An operator of automated wheel-changing bays needs a six-axis arm with a gripper for car wheels. It takes wheels off a car, lays them down for the tire machines and puts them back, all day. Wheels arrive wet and gritty, and the gripper must not touch the rim. The operator runs the bays itself and pays for every repair, so motors and gripper must be exchangeable with the arm still on its floor anchors.

This is a middle-priced product: downtime costs the operator more than a modest saving in the purchase. The maker builds industrial machinery, with general machining, fabrication, gear cutting, finishing and assembly, and can call on foundries, forges, moulders and drive suppliers.

| Need | Target or limit |
|---|---|
| Yearly volume | 300 |
| Payload at the tool face, gripper included | 50 kg |
| Reach, waist axis to wrist centre | 2,050 mm |
| Joint speeds, from the floor up | 180, 180, 180, 255, 255, 370°/s |
| Waist swing | at least 300° |
| Tires | 610 to 740 mm across; reference wheel 662 x 205 mm, 20 kg |
| Hold on the wheel | 2 g besides its weight; kept if air or power fails |
| Repeatability | ±0.2 mm |
| Mass with gripper | at most 750 kg |
| Base with sockets, without plugs | within 800 x 550 mm |
| Existing floor anchors | four M20, 440 x 374 mm apart |
| Tool face | ISO 9409-1-100-6-M8 |
| Wrist sealing | IP65 |
| Gripper exchange | within 30 minutes |
| Supply in the bay | three-phase 200 V, air at 6 bar |

The designer's answer:

## What the wheel asks of the arm

The wheel's middle lies 341 mm in front of the tool face, and the face 175 mm beyond the wrist centre. The wheel alone therefore loads the wrist with 20 x 9.81 x 0.516 = 101 N m. I allow 22 kg for the gripper, 0.1 m in front of the face: another 59 N m. Together they weigh 42 kg, inside the 50 kg payload.

Links of 900 mm and 990 mm, with offsets of 150 mm at shoulder and elbow, reach 150 + 900 + √(990² + 150²) = 2,051 mm.

## Where the weight and the cables go

| Choice | Taken | Alternative | Why it loses |
|---|---|---|---|
| Wrist motors | all three behind the forearm | bend and twist motors in the wrist | 7.3 kg moves about 1 m further out and adds about 70 N m to the shoulder, the tightest axis |
| Waist drive | motor beside the axis, hollow reducer | motor on the axis | it fills the centre, and the harness must loop outside through 330° |
| Shoulder | reducer alone | balancer | it relieves the shoulder, but occupies space behind it and is one more thing to service; J2's brake can carry the long halts instead |
| Upper arm | ductile iron | aluminium, same walls | bends about 2.4 times as far |
| Jaws | both move, geared together | one fixed jaw | the wheel's centre shifts by (740 − 610)/2 = 65 mm between tire sizes |

The elbow housing and forearm are aluminium. They sit far out, where iron of the same shape would weigh 2.6 times as much.

## Six axes, need against supply

| Axis | Drive ratio | Static need, N m | Rated / peak, N m |
|---|---|---|---|
| J1 waist | 108/48 x 50 = 112.5 | none | 1,960 / 4,900 |
| J2 shoulder | 1 + 40 x 67/19 = 142 | about 3,430 stretched out with 50 kg | 3,130 / 7,800 |
| J3 elbow | 1 + 40 x 65/19 = 138 | about 950 | 1,420 / 3,900 |
| J4 roll | 41 x 84/40 = 86 | about 180 | 220 / 650 |
| J5 bend | 86 | about 180 | 215 / 640 |
| J6 twist | 59 | 42 x 9.81 x 0.065 = 27 | 140 / 400 |

The shoulder figure is an estimate, to be tested. The elbow's is 570 N m for wheel and gripper plus about 380 N m for forearm and wrist. J4 and J5 carry the 160 N m above plus the head. A different 50 kg tool must keep its centre within about 0.2 m of the face.

J1 has only inertia to move, which I estimate at 600 kg m² stretched out. Its peak gives 4,900/600 = 8.2 rad/s², or full speed in about 0.4 s if the motor keeps its peak that far.

J2's motor turns fastest against its limit: 30 rpm x 142 = 4,260 rpm of 4,500. Its brake holds 35 x 142 = 4,970 N m.

The forearm runs on two taper roller bearings with load centres 66 mm apart. With the wheel at 2 g I estimate a tilt of 2,100 N m, so 2,100/0.066 = 32 kN each, against a dynamic rating of 117 kN.

## Two shafts through one forearm

A tubular shaft drives J5. A solid 15 mm shaft inside it drives J6. Mitre gears turn both drives at the wrist centre, and three equal spur gears carry J6 along one cheek of the head. A needle bearing steadies the inner shaft, which runs at 3,640 rpm. I estimate its whirling speed at 5,800 rpm.

Each mitre gear has a shim that sets its mesh. Lip seals keep grease in the gear rooms and out of the forearm. The wrist has a lip seal between neck and head, O-rings under the round cap and round the bearing sleeve, and a gasket under the oval cover.

## Holding a wet tire

Each 50 mm cylinder pulls with 0.6 x π/4 x (50² − 20²) = 990 N; I count 980 N. After bush friction I expect 720 N at each paddle. With a friction coefficient of 0.8 on serrated paddles, that holds 2 x 720 x 0.8 = 1,150 N. The wheel at 2 g besides its weight needs 3 x 196 = 590 N.

A double pilot check valve traps the air if supply fails. A pinion between two racks centres the jaws. If one paddle lands first the teeth carry a whole cylinder, so they are hardened. The paddles open from 586 to 766 mm. They press on the tread alone; the rest of the gripper stays about 45 mm short of the reference wheel's rim. The guide rods have no wipers in the model yet, and need them to keep grit out of the bronze bushes.

## Stops and anchors

J1's stop pin meets a urethane buffer at 212 mm radius: 4,900/0.212 = 23 kN. The pin is 40 mm thick and bends with about 190 MPa. That is the motor's push alone. A full-speed swing brings ½ x 600 x π² = 2,960 J, too much for a 45 mm buffer, so a safety-rated limit in the controller slows J1 ahead of the stop. With the power cut, J1's brake alone works against the swing, with 35 x 112.5 = 3,940 N m or 3,940/600 = 6.6 rad/s². From full speed it needs π²/(2 x 6.6) = 0.75 rad, or 43°, and I allow 0.1 s before it bites, another 18°. The limit therefore begins 75° before each end of the swing, and from there J1 may go no faster than its brake can still stop it. The distance, and whether the brake bears such stops, have to be tested at full stretch. J2 has no such limit yet: falling at full stretch, its brake has only 4,970 − 3,430 = 1,540 N m to spare, so its stopping distance must be worked out and a limit set. If J2's whole peak reached the floor, two studs would lift against the far edge of the foot with 7,800/(2 x 0.425) = 9.2 kN each, which is 37 MPa in an M20.

## How 300 a year are made

| Pieces | Material | Process | What it asks of the shape |
|---|---|---|---|
| Base, turret, upper arm, wrist neck and head | ductile iron | sand cast, milled | draft, cored rooms, 3 mm stock on most milled faces |
| Elbow housing, forearm | aluminium A356 | sand cast, T6, milled | even walls; deep threads in the housing |
| Connector box, motor lid, cup, rear cover | aluminium A356 | sand cast, faced | flat flange |
| Sheet covers, hatches, brackets | DC01 or S235 steel | laser cut, folded where needed | one thickness of bend radius |
| Spur and input gears | 16MnCr5 | turned, hobbed, case hardened, bores ground | room for the hob |
| Long shafts, cross shafts | 42CrMo4 | turned, ground | stepped or plain journals |
| Forearm adapter, tool flange, sleeves | C45 | turned, drilled | round outlines |
| Clamp, middle and end plates, jaws | aluminium 6061-T6 | laser cut, drilled; jaws welded | flat pieces |
| Beam, carriages | aluminium 6063-T6 | extruded, sawn, machined | constant section |
| Jaw racks | C45 | sawn, teeth cut, induction hardened | standard bar section |

Motors, reducers, bearings, seals, mitre gears, cylinders, valve and sensors are bought.

## Keeping cables alive and reachable

The harness enters at the rear of the base and rises through a 60 mm bore on the waist axis. It crosses shoulder and elbow near their axes. Its clamps stand on castings and brackets, so covers come off without disturbing it, except the plate that carries the encoder batteries. From the elbow on, two air hoses with the gripper's sensor cables hang outside, where they can be replaced quickly.

## Building and repairing it

1. Build the waist reducer with its centre gear and cable tube; lower the turret and add its motor.
2. Add the shoulder reducer, its motor and the upper arm, then the elbow with its own drive.
3. Bolt on the roll reducer, adapter and forearm.
4. Slide in the wrist, built on a bench with both shafts; fit the wrist motors from behind.
5. Clamp the harness, fit covers, grease and zero the axes.
6. Lower the arm onto its studs and fit the gripper.

The gripper slides on two dowels and is held by sixteen M6 screws. Two hoses and two plugs part with it. Drawing the wrist is slower: the J6 motor and a circlip behind the J5 gear come out first.

## Verdict on each target

| Target | Verdict |
|---|---|
| 300 a year | the processes chosen suit it; machine hours for about six arms a week, and the cost, aren't worked out yet |
| 50 kg payload | missed for dwelling stretched out level: about 3,430 N m against 3,130 rated; the arm may pass through. At each halt there the controller sets J2's brake, which holds 35 x 142 = 4,970 N m; the motor's heat over a day's work has to be tested |
| Reach | met, 2,051 mm |
| Speeds | missed with a wheel at full stretch, where J1 must stay below 158°/s and J2 is held lower too, and for J1 over the last 61° before each end of its swing, and for J2 and J5 ahead of their ends, by limits still to be set; otherwise within every motor's top speed, to be tested under full load. Lifting at full stretch and speed takes 3,430 x π = 10.8 kW from J2's 4.5 kW motor, so its torque curve must be checked first |
| Waist swing | met, 330° |
| Tires | met, 586 to 766 mm between paddles |
| Hold on the wheel | to be tested on wet tires, and with the power cut: a valve with one coil and a spring could reverse and open the jaws, so the one in the cabinet has two coils and stays where it was |
| Repeatability | to be tested |
| Mass | met, 662 kg, with the gripper's 22 kg estimated |
| Base size | met, about 713 x 476 mm |
| Anchors, tool face | met: four holes for M20, 440 x 374 mm apart; six M8 on a 100 mm circle |
| IP65 wrist | to be tested |
| Gripper exchange | to be tested |
| Motors exchanged on the anchors | met: J1 lifts out, J2 and J3 leave to the right, J4 to J6 to the rear; the arm must be propped first |
| Supply | met: 200 V motors and 6 bar cylinders, with the motors' drives in a separate cabinet |

I accept these weak spots, except where I name a change:

- Gear flanks are not ground after hardening. The J1 mesh has 0.2 mm of play, which gives 0.2/108/50 x 2,050 = 0.08 mm at full reach.
- The outside hoses bend too tightly when J4 and J6 are wound to their ends, so programs must stop short. How far has to be measured, and set as a limit in the controller.
- The shoulder motor's room stands open, so splash reaches it and its cables need sleeves. With 200 V in there, the motor and its plugs are sealed to IP65, also where the sleeves enter the plugs.
- Neck and head touch only about 1° beyond J5's ±125° limit. Nothing cushions them, so the controller needs a limit that slows J5 ahead of its ends.
- At full waist speed and full stretch the wheel is flung outward with π² x 2.57/9.81 = 2.6 g, so programs must slow down there to stay under 2 g. J2 at full speed flings it with π² x (2.57 − 0.15)/9.81 = 2.4 g. The controller must enforce the 2 g itself, with a safety-rated limit on the wheel's speed from all axes: J1 alone reaches 2 g at √(2 x 9.81/2.57) = 2.76 rad/s, or 158°/s, and braking needs room below that. J1's peak torque alone pushes the wheel sideways with 8.2 x 2.57/9.81 = 2.1 g, so starts and stops need a limit too. What the axes may do together, and how much room braking needs, has to be worked out.

The model below still lacks the safety-rated limit on the wheel's speed. It holds up the release, because people could be hurt, and so do the tests of J2's halts and of J1's braking ahead of its stop, and the missing limits on J2 and J5. The operator must also be asked whether the lower speeds and the halts on J2's brake will do; that answer is still open.

design.py (build123d, millimetres) builds the pieces and their assembly, and ends with product, the parts list, where each made piece names the folder of its shop programs. Its other words: bodies: what moves as one, the first standing still; joins: how the copies of a body hold; joints: a tree, each at 0 in the pose drawn; couples: gears, screws, belts and cables; order: each copy with the way it comes from, and how far; show: about six seconds of the product at work; stands: false if it is held, hung or bolted down; mounted: what a wall, door or bench holds; yearly: how many are made in a year; spec: the ratings, loads, sizes and flows of such a product; drives: what moves each axis; tools: tool points with their payload; harnesses: wires and cables with their ends, holds and runs, cut to length; tolerances: datums, sizes and fits that matter, by piece. Part 1 of 5:

FILE: design.py
"""Six-axis 50 kg arm, 2,050 mm reach, with a two-jaw air clamp that holds a car wheel.

Every link has its own frame: x forward, y to the robot's left, z up, the origin on its axis.
A "way" such as "+Y" is the side that a face looks to, a "level" its coordinate on that axis,
and a pair of numbers holds the two other coordinates in the order x, y, z.
"""
from functools import cache
from math import acos, atan2, cos, degrees, dist, pi, radians, sin, sqrt, tan
from typing import NamedTuple

from build123d import *


class Holes(NamedTuple):
    """Like holes in one face. kind: drill, tap, ream, spot (flat bottom) or sink (90 degrees)."""
    way: str
    level: float
    at: list
    d: float
    depth: float
    kind: str = "drill"
    through: bool = False


class Bore(NamedTuple):
    """Round milled seats. cored: the opening that is there before; lead: the chamfer at the mouth."""
    way: str
    level: float
    at: list
    d: float
    depth: float
    cored: float = 0
    lead: float = 0


class Facing(NamedTuple):
    """A milled face about a centre. size: a diameter, or length and width; inner: the opening in a round one."""
    way: str
    level: float
    at: tuple
    size: object
    inner: float = 0
    cutter: float = 63
    stock: float = 3


class Grooves(NamedTuple):
    """Straight 90 degree grooves in one face, each between two places. Along an edge, a groove is a bevel."""
    way: str
    level: float
    lines: list
    depth: float


class Turned(NamedTuple):
    """A round piece along z: its outside and its bore as (radius, z), and the chamfer on its edges."""
    outside: list
    inside: list = None
    edge: float = 0.5


class Key(NamedTuple):
    """A parallel key on the +x side of a shaft; sunk: the depth of its seat."""
    shaft: float
    width: float
    height: float
    sunk: float
    length: float


class Spur(NamedTuple):
    blank: Turned
    module: float
    teeth: int
    face: tuple
    key: Key = None
    keyway: tuple = None


class Motor(NamedTuple):
    """A servo motor, its shaft along +z from the flange face. shoulder: diameter and level behind the keyed end. Sockets: mouth, way, diameter."""
    square: float
    flange: float
    pilot: float
    circle: float
    screw: int
    lengths: tuple
    brake: float
    encoder: float
    shoulder: tuple
    shaft: float
    key: Key
    end_screw: int
    power: tuple
    signal: tuple
    seal: tuple = None


class Reducer(NamedTuple):
    """A cycloidal reducer along z; z = 0 is the face on which its case is bolted down."""
    case: list
    carrier: Turned
    case_holes: Holes
    carrier_holes: Holes
    bearings: tuple
    bearing: tuple
    o_rings: tuple
    input_wall: tuple = ()


def polar(radius, angle, centre=(0, 0)):
    return centre[0] + radius * cos(radians(angle)), centre[1] + radius * sin(radians(angle))


def circle_of(count, diameter, centre=(0, 0), first=None):
    first = 180 / count if first is None else first
    return [polar(diameter / 2, first + 360 * k / count, centre) for k in range(count)]


def three_groups(diameter, first, spread):
    """Carrier screws stand in the three gaps between a reducer's cranks."""
    return [polar(diameter / 2, first + 120 * k + a) for k in range(3) for a in spread]


def grid(us, vs):
    return [(u, v) for u in us for v in vs]


def oblong(u0, u1, v0, v1, radius=0):
    return [(u0, v0, radius), (u1, v0, radius), (u1, v1, radius), (u0, v1, radius)]


def both_sides(half):
    return half + [(u, -v, *r) for u, v, *r in reversed(half)]


def steps(start, *lands):
    """(radius, z) along a stepped shaft or bore: from start, each land is (diameter, z where it ends)."""
    starts = [start] + [z for _, z in lands]
    return [p for z0, (d, z1) in zip(starts, lands) for p in ((d / 2, z0), (d / 2, z1))]


def dowel_hole(way, level, at, d):
    """Takes one half of a dowel that is twice as long as thick."""
    return Holes(way, level, [at], d, d + 1, "ream")


def zero_hole(way, level, at):
    """An axis is zeroed with a two-pin gauge, which enters a reamed hole in each of its two links."""
    return Holes(way, level, [at], 6, 10, "ream")


def socket_screws(length, centre=(0, 0)):
    """Heavy-duty housings have their screws 9 beyond each end of the cut-out, and 32 apart."""
    return grid([centre[0] + side * (length / 2 + 9) for side in (-1, 1)], (centre[1] - 16, centre[1] + 16))


# ---------------------------------------------------------------- axes and pose
SHOULDER = (150, 600)
UPPER_ARM, ELBOW_OFFSET, FOREARM_LENGTH, HAND = 900, 150, 990, 175
POSE = {"J1": -31, "J2": -13, "J3": 17, "J4": 30, "J5": 48, "J6": -45}
LIMITS = {"J1": (-165, 165), "J2": (-80, 135), "J3": (-180, 81), "J4": (-360, 360), "J5": (-125, 125), "J6": (-450, 450)}

# ---------------------------------------------------------------- shop sizes
STOCK, DRAFT, PRINT = 3, 1.5, 30  # machining stock, draft and core print length of the castings
SLIP, TIGHT, SNUG = 0.04, 0.02, 0.01  # play of a pilot, interference of a press fit and of a bearing's seat
SHEET, PLATE, BRACKET, BEND_FACTOR, RELIEF = 2, 3, 4, 0.38, 1  # folded covers, flat hatches, cable brackets; bends have one thickness of inner radius
EDGE_BREAK, SPOT_FACE, COVER_THREAD = 0.3, (10, 1), 13  # rims that a hand meets are broken, most of them in the programs only; seat and thread depth of a cast cover's screws
AXIS = [(0, 0)]
WAYS = {"+X": (1, 0, 0), "-X": (-1, 0, 0), "+Y": (0, 1, 0), "-Y": (0, -1, 0), "+Z": (0, 0, 1), "-Z": (0, 0, -1)}
PITCH = {3: 0.5, 4: 0.7, 5: 0.8, 6: 1, 8: 1.25, 10: 1.5, 12: 1.75, 16: 2, 20: 2.5}
CLEAR = {3: 3.4, 4: 4.5, 5: 5.5, 6: 6.6, 8: 9, 10: 11, 12: 13.5, 16: 17.5, 20: 22}
CAP_HEAD = {3: (5.5, 2.5), 4: (7, 3), 5: (8.5, 4), 6: (10, 5), 8: (13, 6), 10: (16, 8), 12: (18, 10), 16: (24, 14)}  # ISO 4762: head, key

# ---------------------------------------------------------------- motors, keys and bearings
KEY_12, KEY_15, KEY_16, KEY_24 = Key(12, 4, 4, 2.5, 14), Key(15, 5, 5, 3, 14), Key(16, 5, 5, 3, 14), Key(24, 8, 7, 4, 25)  # DIN 6885
KEY_30, KEY_35, KEY_62, KEY_90 = Key(30, 8, 5, 3, 16), Key(35, 10, 8, 5, 32), Key(62, 8, 5, 3, 16), Key(90, 12, 6, 4, 25)
MAIN_MOTOR = Motor(176, 18, 114.3, 200, 12, (145, 185, 225), 150, 96, (40, 8), 65, KEY_35, 8, ((114, -10, -115), "+Y", 40), ((62, 14, -205), "+Y", 15))
BRAKE_SCREWS, ENCODER_SCREWS, ENCODER_CROWN = circle_of(3, 130), circle_of(4, 75), (62, 3)
ELBOW_MOTOR = Motor(130, 12, 110, 145, 8, (150, 195, 235), 116, 90, (30, 8), 50, KEY_24, 6, ((80, 12, -168), "+Z", 26), ((74, -18, -200), "+Z", 15))
WRIST_MOTOR = Motor(80, 8, 70, 90, 5, (90, 118, 140), 74, 70, (20, 12), 40, KEY_16, 5, ((0, 16, -150), "-Z", 20), ((0, -16, -150), "-Z", 15), (20, 35, 7))
BEARINGS = {"6818": (90, 115, 13), "6910": (50, 72, 12), "6808": (40, 52, 7), "6906": (30, 47, 9), "6001": (12, 28, 8), "6801": (12, 21, 5), "6900": (10, 22, 6)}
J2_SEAL, J3_SEAL, J4_SEAL, J5_SEAL = (52, 72, 10), (38, 52, 7), (120, 140, 7.5), (50, 72, 7)  # DIN 3760
ROOT_SEAL, SLEEVE_SEAL = (38, 52, 7), (30, 42, 7)  # on the J5 shaft: they keep the grease of elbow and wrist out of the forearm
J4_DIRT_SEAL = (117, 154, 7.5, 6)  # free bore, outside, free and fitted width; it shields the J4 lip seal, and runs on the bare, ground face of the case
HARD_WASHERS = {6: (6.4, 12, 1.6), 8: (8.4, 16, 1.6)}  # ISO 7089, 300 HV
O_RING_CORD, O_RING_GROOVE = 2, (2.8, 1.5)

# ---------------------------------------------------------------- reducers
# J4 carries the forearm on two taper roller bearings 32920 (C 117 kN, C0 205 kN), back to back, their load centres 66 apart.
# The tilt is 800 N m at rest and 2,100 N m with the wheel at 2 g: 32 kN a bearing, at which they last 75 million turns.
J4_PILOT = 152
REDUCERS = {
    "J1": Reducer(steps(-22, (320 - SLIP, 0), (368, 26), (320, 70)), Turned(steps(-25, (290 - SLIP, 79)), steps(-25, (68 + SLIP, 8), (106, 10), (115 - SNUG, 79))),
                  Holes("+Z", 26, circle_of(24, 344), CLEAR[12], 26, through=True),
                  Holes("-Z", -25, three_groups(262, 30, (-32.5, -19.5, -6.5, 6.5, 19.5, 32.5)), CLEAR[12], 104, through=True), (-16, 46), (290, 312, 18), (324, 234)),
    "J2": Reducer(steps(-50, (250, -18), (264 - SLIP, 0), (312, 26), (262, 40)), Turned(steps(-46, (228 - SLIP, 48)), steps(-46, (58, -12), (36, 48))),
                  Holes("+Z", 26, circle_of(16, 290), CLEAR[12], 26, through=True),
                  Holes("+Z", 48, three_groups(170, 60, (-18, 0, 18)), 16, 28, "tap"), (-44, 18), (228, 244, 16), (268, 208)),
    "J3": Reducer(steps(-34, (188, -12), (200 - SLIP, 0), (240, 20), (198, 32)), Turned(steps(-30, (172 - SLIP, 40)), steps(-30, (28, 40))),
                  Holes("+Z", 20, circle_of(16, 222), CLEAR[10], 20, through=True),
                  Holes("+Z", 40, three_groups(132, 60, (-17, 0, 17)), 12, 23, "tap"), (-28, 16), (172, 184, 12), (203, 158), [(96, -31)]),
    "J4": Reducer(steps(-18, (J4_PILOT - SLIP, 0), (186, 12), (160, 66)), Turned(steps(-14, (112, -11), (100 - SLIP, 57), (J4_SEAL[0] - SLIP, 75)), steps(-14, (67, 62), (62, 75))),
                  Holes("+Z", 12, circle_of(16, 175), CLEAR[5], 12, through=True),
                  Holes("+Z", 75, circle_of(10, 84), 8, 18, "tap"), (-11, 32), (100, 140, 25), (158, 108), [(66.1, -15), (134, -11)]),
    "J5": Reducer(steps(-31, (107, -22), (150, -10), (176, 0), (140 - SLIP, 32)), Turned(steps(-20, (104 - SLIP, 36), (66 - SLIP, 39)), steps(-20, (36.1, 22), (50, 39))),
                  Holes("-Z", -10, circle_of(16, 163), CLEAR[5], 10, through=True),
                  Holes("-Z", -20, [polar(41, a) for a in range(-135, 136, 30)], CLEAR[6], 56, through=True), (-8, 18), (104, 122, 10), (144, 90), [(36.1, -27), (99, -21)]),
    "J6": Reducer(steps(-3, (100 - SLIP, 0), (140, 10), (116, 32)), Turned(steps(9, (88 - SLIP, 36)), steps(9, (25, 36))),
                  Holes("+Z", 10, circle_of(12, 128), CLEAR[5], 10, through=True),
                  Holes("+Z", 36, circle_of(6, 44), 8, 14, "tap"), (10, 22), (88, 106, 8), (106, 28), [(44, 2), (24.1, 8)]),
}
CYCLOID = {"J1": 50, "J2": 40, "J3": 40, "J4": 41, "J5": 41, "J6": 59}
OUTPUT_DOWELS = {"J1": ((0, 131), 12), "J2": ((-62, 0), 16), "J3": ((-48, 0), 12), "J4": ((42, 0), 8), "J5": (polar(40, 160), 6), "J6": ((22, 0), 6)}  # place and diameter
J1_INPUT = Turned(steps(10, (90 + SNUG, 23), (97, 26), (113, 60), (98, 106), (90 + SNUG, 153)), steps(10, (72, 153)))
J4_INPUT = Turned(steps(-47, (62, -20), (66, 60)), steps(-47, (52 - SNUG, -28), (48, -26), (38, 60)))
J4_CIRCLIP, J4_CIRCLIP_GROOVE = (59, 71, 2, 2.5, 11), (59, -44.15, -42)  # DIN 471 62x2, as fitted, with the size and angle of its eyes; its groove's diameter, from, to
J5_INPUT = Turned(steps(-30, (36, 25), (30 + SNUG, 45)))
J6_INPUT = Turned(steps(-16, (12 + SNUG, 2), (24, 30)))
J5_INPUT_KEY, J6_INPUT_KEY = (KEY_30, 35), (KEY_12, -7)
CRANK_GEARS = {"J2": Spur(Turned(steps(-40, (29.9, 28), (86.25, 42))), 1.25, 67, (28, 42)), "J3": Spur(Turned(steps(-30, (23.9, 22), (67, 34))), 1, 65, (22, 34))}

# Old grease leaves each of these reducers on the side away from its inlet
J1_DRAIN = Holes("-Y", -184, [(0, 9)], 10, 14, "tap")  # in the rim of the case, below the discs
J4_DRAIN_AT, DRAIN_WAY = (-42, 0), 6  # through the carrier into the forearm adapter
CASE_WAYS = {"J1": [J1_DRAIN._replace(d=8, depth=40, kind="drill", through=True), J1_DRAIN], "J4": [Holes("-Z", -18, circle_of(4, 118), 12, 3, through=True)]}
CARRIER_WAYS = {"J1": [Holes("+Y", 145, [(0, 30)], 20, 90, through=True)],
                "J4": [Holes("+Z", 75, [J4_DRAIN_AT], DRAIN_WAY, 50), Holes("-X", -50, [(0, 29)], DRAIN_WAY - 1, 8)]}

# ---------------------------------------------------------------- gears and shafts
# A gear slides onto its motor's key, and an end screw clamps it against the shoulder of the shaft.
J1_PINION = Spur(Turned(steps(8, (56, 48), (100, 72)), steps(8, (35 + SLIP, 72))), 2, 48, (48, 72), KEY_35, (8, 72))
CENTRE_GEAR = Spur(Turned(steps(0, (124, 9), (220, 29), (110, 33), (94, 33.7)), steps(0, (90 - 2 * TIGHT, 33.7))), 2, 108, (9, 29), KEY_90, (0, 33.7))
# An input gear's hub is the ground track of its lip seal, and a 20 degree cone leads the lip onto it.
INPUT_GEARS = {"J2": Spur(Turned([*steps(8, (52, 72)), (24.5, 76), *steps(76, (20, 118), (26.25, 135))], steps(8, (35 + SLIP, 68))), 1.25, 19, (118, 135), KEY_35, (8, 64)),
               "J3": Spur(Turned([*steps(8, (38, 54)), (17.5, 58), *steps(58, (16, 110), (21, 125))], steps(8, (24 + SLIP, 52))), 1, 19, (110, 125), KEY_24, (8, 49))}
INPUT_SCREWS = {axis: Holes("+Z", INPUT_GEARS[axis].face[1], AXIS, CLEAR[size], 75, through=True) for axis, size in (("J2", 8), ("J3", 6))}
J4_PINION = Spur(Turned(steps(12, (32, 45), (63, 61)), steps(12, (16 + SLIP, 61))), 1.5, 40, (45, 61), KEY_16, (12, 61))
J5_PINION = Spur(Turned(steps(12, (32, 24), (63, 41)), steps(12, (16 + SLIP, 41))), 1.5, 40, (24, 41), KEY_16, (12, 41))
J4_GEAR = Spur(Turned(steps(0, (129, 14), (80, 22)), steps(0, (62 + SLIP, 22))), 1.5, 84, (0, 14), KEY_62, (0, 22))  # slides on, behind a circlip: a press would pinch the bearings under it
J5_GEAR = Spur(Turned(steps(0, (129, 14), (43, 20), (40 + SNUG, 34)), steps(0, (42, 6), (30, 34))), 1.5, 84, (0, 14), KEY_30, (0, 34))  # runs in the J4 input; the J5 shaft slides in on its key
HEAD_GEAR = Spur(Turned(steps(0, (18, 2), (45, 16)), steps(0, (12 - TIGHT, 16))), 1.5, 28, (2, 16), KEY_12, (0, 16))
IDLER = Spur(Turned(steps(0, (45, 14)), steps(0, (22 - SNUG, 6), (19, 8), (22 - SNUG, 14))), 1.5, 28, (0, 14))
BACKLASH = 0.1
LARGE_MITRE = dict(module=2, teeth=30, face=10, hub=[(22, 32), (22, 54)], key=KEY_30)  # z counts from the cone's apex
SMALL_MITRE = dict(module=2, teeth=20, face=8, hub=[(11, 22), (11, 33)], key=KEY_12)
SHIMS = {"Large mitre shim": (30.1, 35, 1), "Small mitre shim": (12.1, 14.5, 1)}  # one behind each mitre gear, picked at assembly to set its backlash
SET_SCREWS = {"Large mitre gear": Holes("-X", -22, [(0, 38)], 5, 7, "tap", True), "Small mitre gear": Holes("-X", -11, [(0, 28)], 4, 5, "tap", True),
              "Coupling": Holes("-X", -15, [(0, 14)], 5, 7, "tap", True)}
J5_GEAR_X, J4_GEAR_X, COUPLING_X, J6_SHAFT_X = 106, 126, 57, 86
SEAL_RACE, SEAL_RACE_X = (30, ROOT_SEAL[0], 20), 244
STEADY_BEARING, STEADY_X = (15.05, 21 + TIGHT, 16), 295  # it lifts the J6 shaft's whirling speed to about 5,800 rpm, against 3,640 in use, and its seals close the tube
J5_SHAFT = Turned(steps(J5_GEAR_X, (30 - SLIP, SEAL_RACE_X), (30 + SNUG, SEAL_RACE_X + SEAL_RACE[2]), (34, 819), (30 + SNUG, 956)),
                  steps(J5_GEAR_X, (21.25, STEADY_X - 1), (21 - TIGHT, STEADY_X + 17)) + steps(STEADY_X + 18, (18, 946), (21 - SNUG, 956)))
# A circlip on the J5 shaft, in the recess of the J5 gear, keeps that gear and its bearings in the J4 input, and leaves the shaft its end float
J5_CIRCLIP, J5_CIRCLIP_GROOVE = (28.6, 35.6, 1.5, 2, 18), (28.6, J5_GEAR_X + 3, J5_GEAR_X + 4.6)  # DIN 471 30x1.5
J6_SHAFT = Turned(steps(J6_SHAFT_X, (15, 940), (14, 946), (12 + SNUG, 974)))
J6_SHAFT_THREAD = Holes("+Z", J6_SHAFT.outside[-1][1], AXIS, 4, 9, "tap")
CROSS_SHAFT = Turned(steps(16, (12 + SNUG, 103)))
J5_SHAFT_KEYS, J6_SHAFT_KEYS, CROSS_SHAFT_KEYS = [(KEY_30, 122), (KEY_30, 944)], [(KEY_15, 95), (KEY_12, 965)], [(KEY_12, 25), (KEY_12, 94)]
COUPLING = Turned(steps(0, (30, 46)), steps(0, (16 + SLIP, 29), (15 + SLIP, 46)))  # fast on the J6 motor; the J6 shaft slides in it on a key
CABLE_TUBE = Turned(steps(-6, (110, 0), (68, 215)), steps(-6, (60, 215)), 1)  # it ends 15 above the floor of the open motor room, so that nothing runs or rolls in
CABLE_TUBE_GROOVES = [(65, z, z + O_RING_GROOVE[0]) for z in (188, 24)]  # O-rings in the turret and in the carrier: diameter, from, to
CABLE_TUBE_HOLES = Holes("-Z", -6, circle_of(4, 92), CLEAR[6], 6, through=True)
END_WASHERS = {"J1 pinion washer": (8.4, 44, 4), "Wrist pinion washer": (5.3, 22, 2), "Shaft end washer": (4.3, 14, 1.5)}

# ---------------------------------------------------------------- base
BASE_TOP, FOOT_TOP, BASE_REAR, BASE_DRUM = 190, 28, -300, 374
FOOT = both_sides([(235, 45, 25), (275, 85, 30), (275, 200, 30), (238, 238, 30), (110, 238, 30), (70, 210, 30), (-30, 210, 30), (-80, 238, 30), (-262, 238, 30), (-296, 200, 25)])
BASE_DUCT = both_sides([(-60, 168, 12), (-190, 140, 60), (BASE_REAR - STOCK - 2, 140, 14)])
BASE_DUCT_TOP, BASE_DUCT_ROOM = 182, oblong(-116, 116, FOOT_TOP, 150, 16)
BASE_ROOM = [(152, -STOCK - PRINT), (154, -STOCK), (154, 24), (166, 36), (166, 132), (156, 146), (156, BASE_TOP + STOCK), (154, BASE_TOP + STOCK + PRINT)]
ANCHORS, SPARE_ANCHORS, ANCHOR_BOSS, ANCHOR_SEAT = grid((220, -220), (187, -187)), grid((140, -140), (205, -205)), 54, 33
ANCHOR_STUD, ANCHOR_SUNK = 290, 175  # bonded 175 deep in the concrete; like the floor itself, what lies in it isn't drawn
J1_STOP_ARC, J1_STOP_BOSS, BUFFER_SPIGOT = 212, 70, (30, 8)  # a buffer's spigot takes the blow, and its screw only holds it down
J1_STOP = (-J1_STOP_ARC, 0)
ZERO_BAR, ZERO_BAR_TOP, J1_ZERO = oblong(-292, -270, -70, 70, 6), 189, (-281, 0)  # at zero, a pin drops through the turret's tail into this bar
BLANKING_SCREW = Holes("+Z", BASE_DUCT_TOP, [(-152, 124)], 12, 22, "tap")
CLAMP_PITCH, CLAMP_SIZE, CLAMP_WALL = 45, (60, 22), 4  # cable clamps of two like halves: screw spacing; width and length; what lies over the bundle
MAIN_BUNDLE, ARM_BUNDLE = 28, 20
STACKING_BOLT = (12, 35)  # head and shank: it closes a clamp, and a cover's screw goes into its head
CLAMP_STACK = ARM_BUNDLE + 2 * CLAMP_WALL + STACKING_BOLT[0]
BASE_CLAMP, EARTH_STUD = (-205, 0), (-262, -92)
EARTH_NUT, EARTH_WASHER, EARTH_RING = (6, 10, 5.2), (6.4, 11, 0.7), 1  # the ring terminal is clamped between two nuts, each on a toothed washer
EARTH_SEAT = FOOT_TOP + EARTH_WASHER[2] + EARTH_NUT[2]
TOOTHED_WASHERS = {"Toothed washer": EARTH_WASHER, "Toothed washer M5": (5.3, 10, 0.6)}
BASE_CLAMP_SCREWS = grid([BASE_CLAMP[0]], (-CLAMP_PITCH / 2, CLAMP_PITCH / 2))
FLOOR_HOLES = [Holes("-Z", 0, [EARTH_STUD], CLEAR[6], FOOT_TOP, through=True), Holes("-Z", 0, [*BASE_CLAMP_SCREWS, EARTH_STUD], 11, 10, "spot"), Holes("-Z", 10, BASE_CLAMP_SCREWS, 6, FOOT_TOP - 10, "tap", True)]
BOX_SCREWS = grid((-127, 127), (40, 120)) + grid((-60, 60), [162])
BASE_WORK = [
    Facing("-Z", 0, (-12, 0), (630, 500)), *FLOOR_HOLES,
    Facing("+Z", BASE_TOP, (0, 0), 404, 278), Facing("+Z", BASE_TOP, J1_STOP, J1_STOP_BOSS + 16, cutter=20, stock=6), Bore("+Z", BASE_TOP, AXIS, 320, 26, 312, 1),
    Holes("+Z", BASE_TOP, REDUCERS["J1"].case_holes.at, 12, 22, "tap"), Bore("+Z", BASE_TOP, [J1_STOP], *BUFFER_SPIGOT, 0, 0.5), Holes("+Z", BASE_TOP - BUFFER_SPIGOT[1], [J1_STOP], 16, 32, "tap", True),
    BLANKING_SCREW, Holes("+Z", ZERO_BAR_TOP, [J1_ZERO], 8, 14, "ream"),
    Holes("+Z", ANCHOR_SEAT + STOCK, ANCHORS + SPARE_ANCHORS, 42, STOCK, "spot"),
    Facing("-X", BASE_REAR, (0, 92), (320, 230), stock=6), Holes("-X", BASE_REAR, BOX_SCREWS, 6, 14, "tap")]
ANCHOR_HOLES = Holes("+Z", ANCHOR_SEAT, ANCHORS + SPARE_ANCHORS, CLEAR[20], ANCHOR_SEAT, through=True)  # for M20 floor anchors
BOX_REAR = -402
BOX_SIDE = [(BASE_REAR + STOCK, 4, 0), (BASE_REAR + STOCK, 174, 0), (-358, 172, 12), (BOX_REAR - STOCK, 134, 0), (BOX_REAR - STOCK, 7, 0)]
BOX_HALF, BOX_ROOM, BOX_SCREW_SEAT = 142, oblong(-104, 104, 17, 125, 14), -318
BOX_NOTCH, BOX_NOTCH_Y = oblong(-420, -310, 156, 190, 4), 120
BOX_SHELL, BOX_INSIDE = 9, [(-309, 14, 6), (-309, 164, 6), (-354, 163, 6), (-384, 138, 6), (-384, 16, 6)]
PANEL_THICK, PANEL_OUTLINE, PANEL_SCREWS = 4, oblong(-119, 119, 10, 132, 6), grid((-111, 111), (20, 71, 122))
BOX_WORK = [Facing("+X", BASE_REAR, (0, 89), (330, 220)), Holes("+X", BASE_REAR, BOX_SCREWS, 7, 22, through=True),
            Facing("-X", BOX_REAR, (0, 72), (330, 190)), Holes("-X", BOX_REAR, BOX_SCREWS, 12, BOX_SCREW_SEAT - BOX_REAR, "spot"), Holes("-X", BOX_REAR, PANEL_SCREWS, 5, 12, "tap")]
SOCKETS, SOCKET_WIDTH = {"Panel socket": (112, (0, 40)), "Signal socket": (65, (0, 102))}, 35  # cut-outs of heavy-duty housings 24 B and 10 B: length and centre
LEVER_WIDTH, LEVER_CHEEK, LEVER_PIVOT = 57, 4, (-12, 12)  # a housing's two locking levers swing out over its ends, from which these sizes count
LEVER, LEVER_GRIP = [(-20, 6, 3), (-6, 6, 3), (28, 22, 3), (28, 32, 3), (20, 32, 3), (-20, 17, 3)], 20
AIR_INLETS, UNION_ENDS = [(-85, 102), (85, 102)], (-16, 22)

# ---------------------------------------------------------------- turret
TABLE, TABLE_BOTTOM, TABLE_TOP = 488, 265, 342
TABLE_SLOPE, SLOPE_Y = [(150, 358), (270, 238), (270, 358)], (100, 300)  # the upper arm passes over it at full forward swing
TABLE_RELIEF = [(106, 358, 0), (132, 332, 12), (270, 332, 0), (270, 358, 0)]  # clears the upper arm past its limit, until its buffer is fully squeezed
TABLE_RECESS = [(153, TABLE_BOTTOM - 4, 0), (155, 322, 10), (198, 322, 10), (222, TABLE_BOTTOM - 4, 0)]
FORK_PAD, FORK_FACE, FORK_SCREWS, FORK_BOSS = oblong(-122, 122, 284, 346, 8), 272, grid((-97, 97), [312]), (44, 52)
FORK_GROOVE = oblong(-70, 70, 304, 326, 6)
TAIL, TAIL_END = oblong(-52, 52, 284, 334, 8), -302
STOP_SOCKET = Bore("-Z", TABLE_BOTTOM, [(J1_STOP_ARC, 0)], 40, 50, 34, 1)
STOP_PIN = Turned(steps(0, (STOP_SOCKET.d - SLIP, 117)), steps(0, (CLEAR[12], 104), (20, 117)), 1)  # meets the J1 buffer; J1's peak torque bends it with 190 MPa
STOP_PIN_TAP = Holes("-Z", TABLE_BOTTOM + STOP_SOCKET.depth, STOP_SOCKET.at, 12, 19, "tap")
RING_FLAT = 757  # the casting stands on this flat while its table is bored
GEAR_ROOF, TURRET_FLOOR, J1_MOTOR_Z, BOX_BOTTOM, BOX_LEDGE, BOX_TOP = 330, 365, 375, 380, 494, 630
REAR_BOX = [(-102, 96, 14), (-228, 96, 20), (-302, -15, 24), (-302, -200, 24), (-246, -266, 24), (-62, -266, 24), (-16, -214, 20), (-16, 50, 14), (-84, 50, 12)]
LOWER_BOX = oblong(-150, 70, -120, 94, 20)
PEDESTAL = [(60, 90, 20), (-205, 90, 30), (-238, 20, 40), (-238, -150, 20), (-205, -182, 20), (-50, -182, 20), (-14, -160, 20), (60, -150, 20)]
BOX_WALL = 14
J1_MOTOR_AT = polar(J1_PINION.module * (J1_PINION.teeth + CENTRE_GEAR.teeth) / 2, 210)
KEYHOLE = [(-6, 325, 0), (238, 325, 0), (238, 478, 30), (302, 536, 140), (302, 752, 152), (-6, 752, 152)]
KEYHOLE_ROOM = [(7, TURRET_FLOOR - 3, 14), (225, TURRET_FLOOR - 3, 14), (225, 484, 50), (289, 542, 126), (289, 739, 139), (7, 739, 139)]
KEYHOLE_RIM, J2_MOTOR_Y, J2_RECESS_Y, J2_CASE_Y, J2_RING = -168, -20, 16, 72, 320
RIM_BOSSES = [polar(144, a, SHOULDER) for a in (-18, 20, 68, 116, 160)] + [(3, 560), (3, 460), (229, 460), (116, 357)]
CABLE_WINDOW = oblong(-70, 56, -150, 80, 20)  # joins the two motor rooms over the cable tube
RING_POCKET, FLOOR_POCKET = oblong(64, 222, 352, 476, 14), oblong(-195, -104, 24, 222, 12)  # they keep the walls even
FEED_RIB = oblong(SHOULDER[0] - 24, SHOULDER[0] + 24, -6, 60, 10)  # stands in the pocket, and feeds the J2 ring from the table as the iron freezes
FRONT_STOP, REAR_STOP = oblong(200, 268, 412, 500, 8), oblong(-112, -36, 556, 591, 6)
LIFTING_LUG, LIFTING_EYE = [(225, 408, 0), (292, 408, 12), (292, 440, 12), (245, 492, 0), (225, 492, 0)], (272, 428)
DRUM_PAD = (58, -22, 46, 52)  # angle, y, size
BOX_PAD, BOX_PAD_HOLES = oblong(-146, -86, 394, 426, 5), Holes("-Y", -272, grid((-129, -103), [410]), 6, 11, "tap")
REAR_STOP_HOLES, SIDE_PLUG = Holes("+Y", 94, [(-48, 581), (-72, 581), (-48, 565)], 6, 11, "tap"), Holes("+Y", 50, [(-42, 528)], 16, BOX_WALL, "tap", True)
OUTLET, OUTLET_ROOM, OUTLET_END, OUTLET_REAR = oblong(-215, -72, 340, 489, 6), oblong(-197, -90, 392, 475, 14), 240, -215
OUTLET_EAR = oblong(-127, -73, 470, 520, 6)
COVER_TAB_SCREWS, COVER_END_SCREWS = grid((-112, -88), (506, 358)), grid([228], (390, 431, 472))
SHOULDER_BRACKET = [(-64, 424), (-64, 480), (-25, 492), (26, 441), (-22, 393), (-53, 424)]  # carries the cable clamps under the cover
SHOULDER_BRACKET_SCREWS = Holes("+X", OUTLET[1][0], grid([222], (436, 468)), 6, 11, "tap")
BATTERY_FACE, BATTERY_PLATE, BATTERY_WINDOW = 100, oblong(-222, -108, 492, 622, 8), oblong(-204, -126, 506, 608, 8)
BATTERY_SCREWS = grid((-214, -116), (500, 557, 614))
BATTERY_FRAME = 16  # the wall is set back behind this pad, so that it freezes with the box
LID_SCREWS = [(-116, 89), (-213, 89), (-292, -18), (-295, -110), (-293, -196), (-240, -259), (-155, -259), (-68, -259), (-23, -205), (-23, -80), (-30, 43)]
EYE_HOLES = Holes("+Z", 346, [(x, 252) for x in (-45, -10, 25, 60)] + [(x, -252) for x in (-10, 25, 60)], 8.5, 62, through=True)  # for the shipping brackets
J2_GREASE = Holes("-Y", J2_MOTOR_Y + STOCK, circle_of(4, 220, SHOULDER, -15) + circle_of(4, 220, SHOULDER, 15), 10, J2_RECESS_Y - J2_MOTOR_Y - STOCK, "tap", True)
J1_GREASE = Holes("-Z", GEAR_ROOF, [polar(100, a) for a in (-35, -70)], 10, KEYHOLE_ROOM[0][1] - GEAR_ROOF, "tap", True)  # fill and vent, under the J2 motor
TURRET_CLAMP, TURRET_CLAMP_TURN, TURRET_CLAMP_Z = (-88, 50), 60, 415
TURRET_CLAMP_SCREWS = circle_of(2, CLAMP_PITCH, TURRET_CLAMP, TURRET_CLAMP_TURN)
CLAMP_ACCESS = Holes("+Z", BOX_LEDGE, TURRET_CLAMP_SCREWS[:1], 12, BOX_WALL + 1, "tap", True)
TURRET_POST = Holes("+Z", BOX_BOTTOM + BOX_WALL, [(-266, -70)], 8, BOX_WALL, "tap", True)
TURRET_WORK = [
    Bore("-Z", TABLE_BOTTOM, AXIS, 290, 4, 226, 1), Holes("-Z", TABLE_BOTTOM + 4, REDUCERS["J1"].carrier_holes.at, 12, 29, "tap"),
    dowel_hole("-Z", TABLE_BOTTOM + 4, *OUTPUT_DOWELS["J1"]), STOP_SOCKET, STOP_PIN_TAP, Holes("-Z", TAIL[0][1], [J1_ZERO], 8, 50, "ream", True),
    Bore("-Z", GEAR_ROOF, AXIS, 115, 13, 60, 1), Bore("-Z", GEAR_ROOF + 13, AXIS, 106, 2, 60), Bore("-Z", GEAR_ROOF + 15, AXIS, 68 + SLIP, 22, 60, 1),
    Facing("+Z", BOX_TOP, (-163, -85), (308, 410)), Holes("+Z", BOX_TOP, LID_SCREWS, 5, COVER_THREAD, "tap"),
    Facing("+Z", J1_MOTOR_Z, J1_MOTOR_AT, (182, 182)), Bore("+Z", J1_MOTOR_Z, [J1_MOTOR_AT], MAIN_MOTOR.pilot, 6, 106, 1),
    Holes("+Z", J1_MOTOR_Z, circle_of(4, MAIN_MOTOR.circle, J1_MOTOR_AT), 12, 20, "tap"),
    Facing("+Y", J2_CASE_Y, SHOULDER, 326, 200), Bore("+Y", J2_CASE_Y, [SHOULDER], 264, 20, 256, 1),
    Holes("+Y", J2_CASE_Y, circle_of(16, 290, SHOULDER), 12, 22, "tap"),
    Facing("-Y", KEYHOLE_RIM, (151, 575), (322, 456)),
    Facing("-Y", J2_MOTOR_Y, SHOULDER, (186, 186)), Bore("-Y", J2_MOTOR_Y, [SHOULDER], MAIN_MOTOR.pilot, 6, 64, 1),
    Bore("-Y", J2_MOTOR_Y + 6, [SHOULDER], J2_SEAL[1], 16, 64, 1), Holes("-Y", J2_MOTOR_Y, circle_of(4, MAIN_MOTOR.circle, SHOULDER), 12, 20, "tap")]
TURRET_JIG = [EYE_HOLES, J1_GREASE, J2_GREASE, BOX_PAD_HOLES, REAR_STOP_HOLES, SIDE_PLUG, SHOULDER_BRACKET_SCREWS,
              zero_hole("+X", SHOULDER[0] + J2_RING / 2, (56, SHOULDER[1])),  # for J2
              Holes("+Y", FORK_FACE, FORK_SCREWS, 16, 30, "tap"), Holes("-Y", -FORK_FACE, FORK_SCREWS, 16, 30, "tap"),
              Holes("+Y", BATTERY_FACE, BATTERY_SCREWS, 5, 10, "tap"), Holes("+Y", OUTLET_END, COVER_TAB_SCREWS, 8, 17, "tap"),
              Holes("-X", OUTLET_REAR, COVER_END_SCREWS, 6, 12, "tap"), Holes("-Y", -40, [LIFTING_EYE], 14, 26, through=True), Holes("-Y", KEYHOLE_RIM, RIM_BOSSES, 6, 12, "tap"),
              TURRET_POST, Holes("+Z", REAR_STOP[2][1], CLAMP_ACCESS.at, 13, 36, through=True), CLAMP_ACCESS, Holes("+Z", TURRET_CLAMP_Z, TURRET_CLAMP_SCREWS, 6, 13, "tap")]
LID_FLANGE, LID_WALL, LID_STEP, LID_CROWN = 6, 4, 672, 704
LID_LOW = [(-125, 76, 24), (-218, 76, 30), (-282, -21, 34), (-282, -193, 34), (-237, -246, 34), (-71, -246, 34), (-36, -206, 30), (-36, 10, 30)]
LID_HIGH = [(-100, -70, 40), (-274, -70, 40), (-274, -190, 44), (-233, -238, 44), (-100, -238, 40)]
LID_BAY, LID_BAY_TOP = oblong(-205, -124, 20, 93, 16), 660
BOARD_SIZE, BOARD_CORNER, BOARD_CENTRE, BOARD_SCREWS, STANDOFF = (72, 92, 1.6), 3, (-165, 557), grid((-31, 31), (-41, 41)), 8
CELL_HOLDERS = [(-26, 25), (-26, 4)]  # their plus pins
HOLDER_PEGS = [(x + u, y + v) for x, y in CELL_HOLDERS for u, v in ((2.75, 6), (49.25, -6))]
SHOULDER_COVER_Y, COVER_DEPTH, DUCT_ANGLE = 359, 96, 32
SHOULDER_COVER = [(-64, 376), (-64, 486), (-60, 494), (-60, 540), (116, 706), (203, 706), (256, 642), (247, 566), (48, 376), (-58, 376)]
COVER_BEVEL = (55, 28)  # off the inner corner of the roof: it clears the upper arm on its rear stop, until the buffer is fully squeezed
SHOULDER_CLAMPS, SHOULDER_CLAMP_TURN = [(-38, 428), (-9, 457)], -45
COVER_STRIP, COVER_STRIP_THICK = oblong(216, 264, 374, 488, 4), 8

# ---------------------------------------------------------------- upper arm
ARM_INNER, ARM_SEAT, ARM_PARTING, ARM_RIM, ARM_WALL = 116, 120, 130, 250, 10
ARM_ROWS = [(150, -92, 160, 295), (245, -74, 167, 296), (340, -57, 168, 293), (420, -44, 165, 281), (500, -35, 159, 262),
            (585, -30, 151, 237), (675, -28, 140, 217), (760, -29, 128, 208), (850, -30, 114, 206)]  # z, rear, front, outer face
ARM_STEP = [(190, 165), (0, 165), (-110, 245), (-110, 120), (190, 120)]
ARM_ROOT = [(134, -134, 132), (134, 10, 60), (156, 100, 60), (156, 200, 10), (-82, 200, 10), (-130, 120, 30), (-112, 72, 20), (-134, 20, 60), (-134, -134, 132)]
ARM_HUB, ARM_NECK = 238, [(122, 770, 10), (112, 905, 10), (-100, 850, 10), (-52, 770, 60), (-22, 715, 8), (60, 715, 8)]
ROOT_ROOM = [(95, 20, 10), (140, 104, 40), (140, 272, 10), (-54, 272, 10), (-68, 196, 30), (-110, 120, 20), (-80, 40, 10)]
NECK_ROOM = [(20, 860, 10), (-84, 860, 10), (-38, 776, 40), (0, 710, 8), (20, 710, 8)]
STEP_ROOM = [(144, 204, 10), (144, 280, 10), (-54, 280, 10), (-54, 250, 10), (8, 204, 20)]
ARM_LUG, ARM_LUG_BOSS = (138, -36), 44
J2_CUP, J3_CUP, J2_CUP_FLOOR, J3_CUP_FLOOR = 208, 190, 146, 140
ARM_PADS, PAD_SIZE, PAD_PITCH = [((40, 226), 301), ((38, 490), 274), ((57, 675), 227)], (84, 32), 54
ARM_HATCH_Y, ARM_HATCH, ARM_WINDOW = 114, oblong(5, 125, 372, 548, 8), oblong(25, 105, 390, 530, 16)
ARM_HATCH_SCREWS = grid((14, 116), (384, 460, 536))
ARM_SCOOP = {112: [(204, 408, 6), (86, 278, 26), (112, 238, 20), (204, 180, 6)], 215: [(204, 292, 6), (158, 246, 14), (160, 208, 12), (204, 188, 6)]}  # its outline at two depths
# A bracket under the hatch carries the cable clamp and the arm's earth screw
ARM_BRACKET, ARM_BRACKET_Y, ARM_CLAMP, ARM_EARTH = [(92, 448), (92, 408), (30, 408), (30, 512), (54, 512), (84, 448)], 172, (62, 428), (42, 500)
ARM_BRACKET_SEAT = Facing("-Y", 121.5, (108, 428), (28, 48), cutter=8, stock=7.5)
ARM_BRACKET_SCREWS = Holes("-Y", ARM_BRACKET_SEAT.level, grid([114], (416, 440)), 5, ARM_INNER + STOCK + ARM_WALL - ARM_BRACKET_SEAT.level, "tap", True)
STOP_ARC, STOP_SEATS, STOP_PAD_Y = 215, (62, 76, 90, 104, 118), 102
STOP_PLACES = [polar(STOP_ARC, a) for a in STOP_SEATS]
BUFFER = Turned([*steps(-7.5, (BUFFER_SPIGOT[0] - SLIP, 0), (45, 37)), (19.5, 40)], steps(-7.5, (17, 23), (25, 40)))
J2_BOLTS = REDUCERS["J2"].carrier_holes.at
J3_BOLTS = [(x, z + UPPER_ARM) for x, z in REDUCERS["J3"].carrier_holes.at]
ARM_BOLT_HOLES = [Holes("-Y", ARM_INNER, J2_BOLTS, CLEAR[16], 33, through=True), Holes("-Y", ARM_INNER, J3_BOLTS, CLEAR[12], 27, through=True)]
ARM_DOWELS = [dowel_hole("-Y", ARM_SEAT, (x, z), d) for ((x, _), d), z in ((OUTPUT_DOWELS["J2"], 0), (OUTPUT_DOWELS["J3"], UPPER_ARM))]
ARM_WORK = [Bore("-Y", ARM_INNER, AXIS, 228, 4, 86, 1), Bore("-Y", ARM_INNER, [(0, UPPER_ARM)], 172, 4, 66, 1), Facing("-Y", ARM_HATCH_Y, (65, 460), (148, 204), cutter=20), ARM_BRACKET_SEAT,
            Facing("-Y", STOP_PAD_Y, (0, 203), (280, 90), cutter=20), Bore("-Y", STOP_PAD_Y, STOP_PLACES, *BUFFER_SPIGOT, 0, 0.5),
            Bore("+Y", J2_CUP_FLOOR + STOCK, J2_BOLTS, 26, STOCK, CLEAR[16]), Bore("+Y", J3_CUP_FLOOR + STOCK, J3_BOLTS, 22, STOCK, CLEAR[12])]
ARM_PLUGS = [Holes("+Y", J2_CUP_FLOOR + STOCK, AXIS, 10, 22, "tap", True), Holes("+Y", J3_CUP_FLOOR + STOCK, [(0, UPPER_ARM)], 10, 16, "tap", True)]  # grease drains
ARM_LUG_HOLE = Holes("+Y", 160, [ARM_LUG], 18, 42, through=True)
ARM_JIG = [*ARM_DOWELS, *ARM_PLUGS, ARM_LUG_HOLE, Holes("-Y", ARM_HATCH_Y, ARM_HATCH_SCREWS, 5, 11, "tap"), Holes("-Y", STOP_PAD_Y + BUFFER_SPIGOT[1], STOP_PLACES, 16, 32, "tap", True), ARM_BRACKET_SCREWS,
           zero_hole("+X", 133, (190, 0)), zero_hole("+X", 118, (180, UPPER_ARM)),  # for J2 and J3
           *[Holes("+Y", y, circle_of(2, PAD_PITCH, at, 0), 8, 10, "tap") for at, y in ARM_PADS]]
J2_GUARD, J3_GUARD = (212, 232, 6), (194, 212, 6)  # rubber rings that close the gap under the cable covers

# ---------------------------------------------------------------- elbow
J4_AXIS = (0, ELBOW_OFFSET)
ELBOW_LEFT, ELBOW_RIGHT, ELBOW_REAR, ELBOW_NOSE, ELBOW_DRUM = 92, -150, -160, 168, 246
ELBOW_SIDE = [(163, 50, 40), (163, 322, 22), (0, 322, 40), (-58, 277, 50), (ELBOW_REAR + 2, 274, 16), (ELBOW_REAR + 2, 4, 16), (-60, -10, 30), (95, -10, 30)]
ELBOW_BEVEL = [(-160, 272), (-52, 330), (-160, 330)]
ELBOW_SCOOP = [(190, 20, 0), (132, -20, 30), (140, -170, 0), (190, -170, 0)]
J3_CASE_Y, J3_MOTOR_Y, J3_RECESS_Y, BULKHEAD = 80, -10, 24, 80
WRIST_CENTRES = J4_PINION.module * (J4_PINION.teeth + J4_GEAR.teeth) / 2
J4_MOTOR_AT, J5_MOTOR_AT = polar(WRIST_CENTRES, 153.5, J4_AXIS), polar(WRIST_CENTRES, 206.5, J4_AXIS)
MOTOR_ROOM = [(-137, 24, 10), (-7, 24, 8), (-7, 96, 4), (28, 96, 4), (38, 103, 4), (48, 103, 4), (54, 127, 4), (76, 127, 8), (76, 256, 12), (-137, 256, 12)]
CABLE_LOFT, GEAR_ROOM = [(-126, 242, 8), (79, 236, 8), (79, 304, 12), (-72, 304, 20), (-126, 273, 12)], (96, 152)
INLET = [(62, 278, 5), (160, 278, 5), (160, 132, 5), (118, 132, 8), (62, 188, 8)]
INLET_ROOM, INLET_END = oblong(80, 142, 206, 264, 12), 185
INLET_POCKET = [(82, 230, 8), (82, 192, 8), (122, 152, 8), (140, 152, 8), (140, 230, 8)]  # the pockets keep the walls even
REAR_POCKET, CHIN_POCKET = oblong(-146, -60, 26, 140, 10), [(60, 10, 6), (100, 10, 20), (154, 60, 8), (60, 60, 6)]
J3_SEAT = [(-130, -130), (130, -130), (130, 95), (-60, 95), (-60, 130), (-130, 130)]  # where the wall round the reducer stays whole
CHEEK_POCKET = [(20, 50, 5), (76, 50, 6), (76, 100, 6), (20, 62, 5)]
REAR_FLANGE = oblong(-146, 90, 8, 272, 16)
REAR_SCREWS = grid((-128, -60, 10, 72), (16, 264)) + grid([83], (100, 190))
REAR_HOOD, REAR_HOOD_END = oblong(-116, 74, 104, 254, 18), -236
ELBOW_HATCH, ELBOW_WINDOW = oblong(-78, 132, 138, 272, 10), oblong(-56, 62, 160, 246, 14)
ELBOW_HATCH_SCREWS = grid((-68, -5, 59, 122), (147, 263)) + grid((-68, 122), [205])

ROOF_PADS = [(oblong(8, 36, -30, 76, 12), 330), (oblong(90, 118, -10, 76, 12), 330), (oblong(-122, -94, -20, 76, 12), 286)]
ROOF_HOLES = [Holes("+Z", 330, [(22, -16), (22, 62), (104, 4), (104, 62)], 8, 12, "tap"), Holes("+Z", 286, [(-108, -6), (-108, 62)], 8, 14, "tap")]
SIDE_PADS, SIDE_HOLES = [oblong(-152, -80, 232, 280, 8), oblong(-152, -84, 100, 152, 8)], [(-116, 262), (-130, 116)]
SIDE_ARC, SIDE_ARC_SEATS = 146, (106, 121, 136)
NOSE_BLOCK, NOSE_BLOCK_FACE, NOSE_SLOTS = oblong(-133, -99, 122, 178, 4), 167, [oblong(-128, -104, z, z + 18, 3) for z in (127, 155)]  # it ends behind the nose, on which the casting is milled
CUP_SCREWS = circle_of(6, 228, first=0)
CUP_FLANGE, CUP_BODY, CUP_END, CUP_WALL = 242, 184, -284, 4
CUP_LOBES = [oblong(-36, 36, 20, 108, 18), oblong(-106, -20, -42, 42, 18)]
CUP_VENT = Holes("-Y", CUP_END, [(14, 82)], 5, CUP_WALL, "tap", True)
J3_GREASE = Holes("+Y", J3_RECESS_Y, [(0, -80), (-80, 0)], 10, J3_RECESS_Y - J3_MOTOR_Y - STOCK, "tap", True)
J4_GREASE = Holes("-X", BULKHEAD - STOCK, [polar(58, a, J4_AXIS) for a in (0, 90)], 10, GEAR_ROOM[0] - BULKHEAD + STOCK, "tap", True)
WRIST_MOTORS_AT = [J4_MOTOR_AT, J5_MOTOR_AT, J4_AXIS]
ELBOW_WORK = [
    Facing("+Y", J3_CASE_Y, (0, 0), 250, 124, stock=13), Bore("+Y", J3_CASE_Y, AXIS, 200, 14, 194, 1), Holes("+Y", J3_CASE_Y, circle_of(16, 222), 10, 23, "tap"),
    Facing("-Y", ELBOW_RIGHT, (5, 76), (310, 440)), Holes("-Y", ELBOW_RIGHT, ELBOW_HATCH_SCREWS + CUP_SCREWS, 5, 12, "tap"),
    Bore("-Y", J3_MOTOR_Y, AXIS, ELBOW_MOTOR.pilot, 6, 44, 1), Facing("-Y", J3_MOTOR_Y, (0, 0), (140, 140)), Bore("-Y", J3_MOTOR_Y + 6, AXIS, J3_SEAL[1], 13, 44, 1),
    Holes("-Y", J3_MOTOR_Y, circle_of(4, ELBOW_MOTOR.circle), 8, 20, "tap"),
    Facing("+X", ELBOW_NOSE, J4_AXIS, 230, 104), Bore("+X", ELBOW_NOSE, [J4_AXIS], J4_PILOT, 19, J4_PILOT - 2 * STOCK, 1), Holes("+X", ELBOW_NOSE, circle_of(16, 175, J4_AXIS), 5, 15, "tap"),
    Facing("-X", ELBOW_REAR, (-28, 140), (280, 310)), Holes("-X", ELBOW_REAR, REAR_SCREWS, 5, COVER_THREAD, "tap"), *[Facing("-X", BULKHEAD, at, (88, 88), cutter=40) for at in WRIST_MOTORS_AT],
    Bore("-X", BULKHEAD, WRIST_MOTORS_AT, WRIST_MOTOR.pilot, 17, 64, 1), Holes("-X", BULKHEAD, [p for at in WRIST_MOTORS_AT for p in circle_of(4, WRIST_MOTOR.circle, at)], 5, 14, "tap")]
ELBOW_BUFFER, ELBOW_BUFFER_PITCH = (60, 34, 18), 36
ELBOW_BUFFERS = [Holes("-X", 62, grid([130], (217, 253)), 6, 11, "tap"), Holes("-Z", 132, grid([140], (128, 164)), 6, 12, "tap")]
BRACKET_SCREWS = Holes("+Z", 278, grid((77, 145), [168]), 6, 12, "tap")
ELBOW_POST = Holes("-Y", 72, [(-20, 222)], 8, 9, "tap")
ELBOW_CABLE_BRACKET = [(132, 172), (132, 138), (112, 138), (74, 92), (18, 128), (54, 172)]  # carries the cable clamps under the cover
ELBOW_CABLE_BRACKET_SCREWS = Holes("+Y", INLET_END, grid([151], (146, 164)), 5, 13, "tap")
ELBOW_ZEROS = [zero_hole("+X", ELBOW_DRUM / 2, (60, 0)), zero_hole("-Y", ELBOW_RIGHT + 3, (144, ELBOW_OFFSET))]  # for J3 and J4
ELBOW_JIG = [ELBOW_POST, J3_GREASE, J4_GREASE, *ROOF_HOLES, *ELBOW_BUFFERS, BRACKET_SCREWS, ELBOW_CABLE_BRACKET_SCREWS, *ELBOW_ZEROS,
             Holes("+Y", ELBOW_LEFT, grid((-126, -141), [66]), 6, 11, "tap"), Holes("+Y", 98, SIDE_HOLES, 12, 12, "tap"), Holes("+Y", 108, [polar(SIDE_ARC, a) for a in SIDE_ARC_SEATS], 10, 16, "tap")]
MOTOR_SPACER, SPACER_CORNER, SPACER_PILOT = 35, 12, 4  # sets the J6 motor back for its coupling
SPACER_WORK = [Bore("-Z", -MOTOR_SPACER, AXIS, WRIST_MOTOR.pilot, 5, 0, 0.5), Bore("-Z", 5 - MOTOR_SPACER, AXIS, 40, MOTOR_SPACER),
               Holes("-Z", -MOTOR_SPACER, circle_of(4, WRIST_MOTOR.circle), CLEAR[5], MOTOR_SPACER, through=True)]
ELBOW_COVER_Y = 326
ELBOW_COVER = [(66, -88), (-110, 27), (61, 185), (66, 193), (66, 226), (156, 226), (156, 170)]
ELBOW_CLAMPS, ELBOW_CLAMP_TURN = [(54, 118), (67, 141)], -30
BRACKET_SPAN, BRACKET_SIDE_SCREWS = (150, 272), {"-X": grid([268, 286], [208]), "+X": grid([280], (182, 214))}
CLINCH_NUT = Turned(steps(-0.9, (6.4, 0), (8.7, 2)), steps(-0.9, (5, 2)), 0.1)
AIR_OUTLETS = [(84, 250), (138, 250)]
TOOL_SOCKET, TOOL_SOCKET_ENDS = [(84, 208)], (-10, 12)  # M12, A-coded, for the sensors of the clamp

# ---------------------------------------------------------------- forearm
ADAPTER = Turned(steps(240, (166, 266), (108 - SLIP, 270)), steps(240, (J4_SEAL[0], 243), (44, 251), (ROOT_SEAL[1], 258), (100, 270)), 1)
ROOT_SCREWS, ROOT_DOWEL, NECK_DOWEL = circle_of(16, 148), ((70, 0), 8), ((0, -46), 8)
ADAPTER_WORK = [Holes("+Z", 258, REDUCERS["J4"].carrier_holes.at, CLEAR[8], 15, through=True), Holes("+Z", 266, ROOT_SCREWS, 6, 15, "tap"),
                dowel_hole("-Z", 243, *OUTPUT_DOWELS["J4"]), dowel_hole("+Z", 266, *ROOT_DOWEL), zero_hole("+Y", 83, (0, 250))]  # dowels, and the hole that zeroes J4 at 90 degrees
J4_DRAIN = Holes("-X", -83, [(0, 251)], 10, 14, "tap")
J4_DRAIN_WAYS = [Holes("-Z", 243, [J4_DRAIN_AT], DRAIN_WAY - 1, 8), J4_DRAIN._replace(d=DRAIN_WAY, depth=45, kind="drill"), J4_DRAIN]
TUBE_START, ROOT_FACE, NECK_BACK, TUBE_END = 266, 284, 805, 825
TUBE = [(83, TUBE_START - STOCK, 0), (83, ROOT_FACE + 2, 0), (63, ROOT_FACE + 2, 3), (55, 362, 0), (53.5, 364, 0), (51, 725, 200), (43, 790, 30), (43, NECK_BACK + 2, 0)]
TUBE_ROOM = [(51, TUBE_START - STOCK - PRINT), (51, 300), (45, 364), (43, 720), (33, 785), (33, TUBE_END + STOCK + PRINT)]
WRIST_FLANGE = both_sides([(55, 38, 8), (38, 55, 8), (-38, 55, 8), (-55, 38, 8)])
WRIST_SCREWS = [polar(56, 45 + 90 * k + a) for k in range(4) for a in (-10, 10)]
ROUND_PAD, LONG_PAD, PAD_FACE = (424, 48), (628, 78, 44), 58
SMALL_BOSS_FACE, SMALL_BOSS_TURN = 56, -45
FOREARM_PAD_HOLES = grid([ROUND_PAD[0]], (-10, 10)) + grid([LONG_PAD[0] + x for x in (-20, 0, 20)], (-10, 10))
FOREARM_WORK = [Facing("-X", TUBE_START, (0, 0), 200, 74), Bore("-X", TUBE_START, AXIS, 108, 5, 102, 0.5), Holes("-X", TUBE_START, ROOT_SCREWS, CLEAR[6], 20, through=True),
                Facing("+X", TUBE_END, (0, 0), 164, 38), Bore("+X", TUBE_END, AXIS, 72, 6, 66, 0.5), Holes("+X", TUBE_END, WRIST_SCREWS, CLEAR[8], 22, through=True),
                dowel_hole("-X", TUBE_START, *ROOT_DOWEL), dowel_hole("+X", TUBE_END, *NECK_DOWEL)]
BACK_FACES = [Facing("+X", ROOT_FACE, (0, 0), 200, 134, stock=4), Facing("-X", NECK_BACK, (0, 0), 164, 94, stock=4)]  # under the washers, which press them with 230 MPa at most
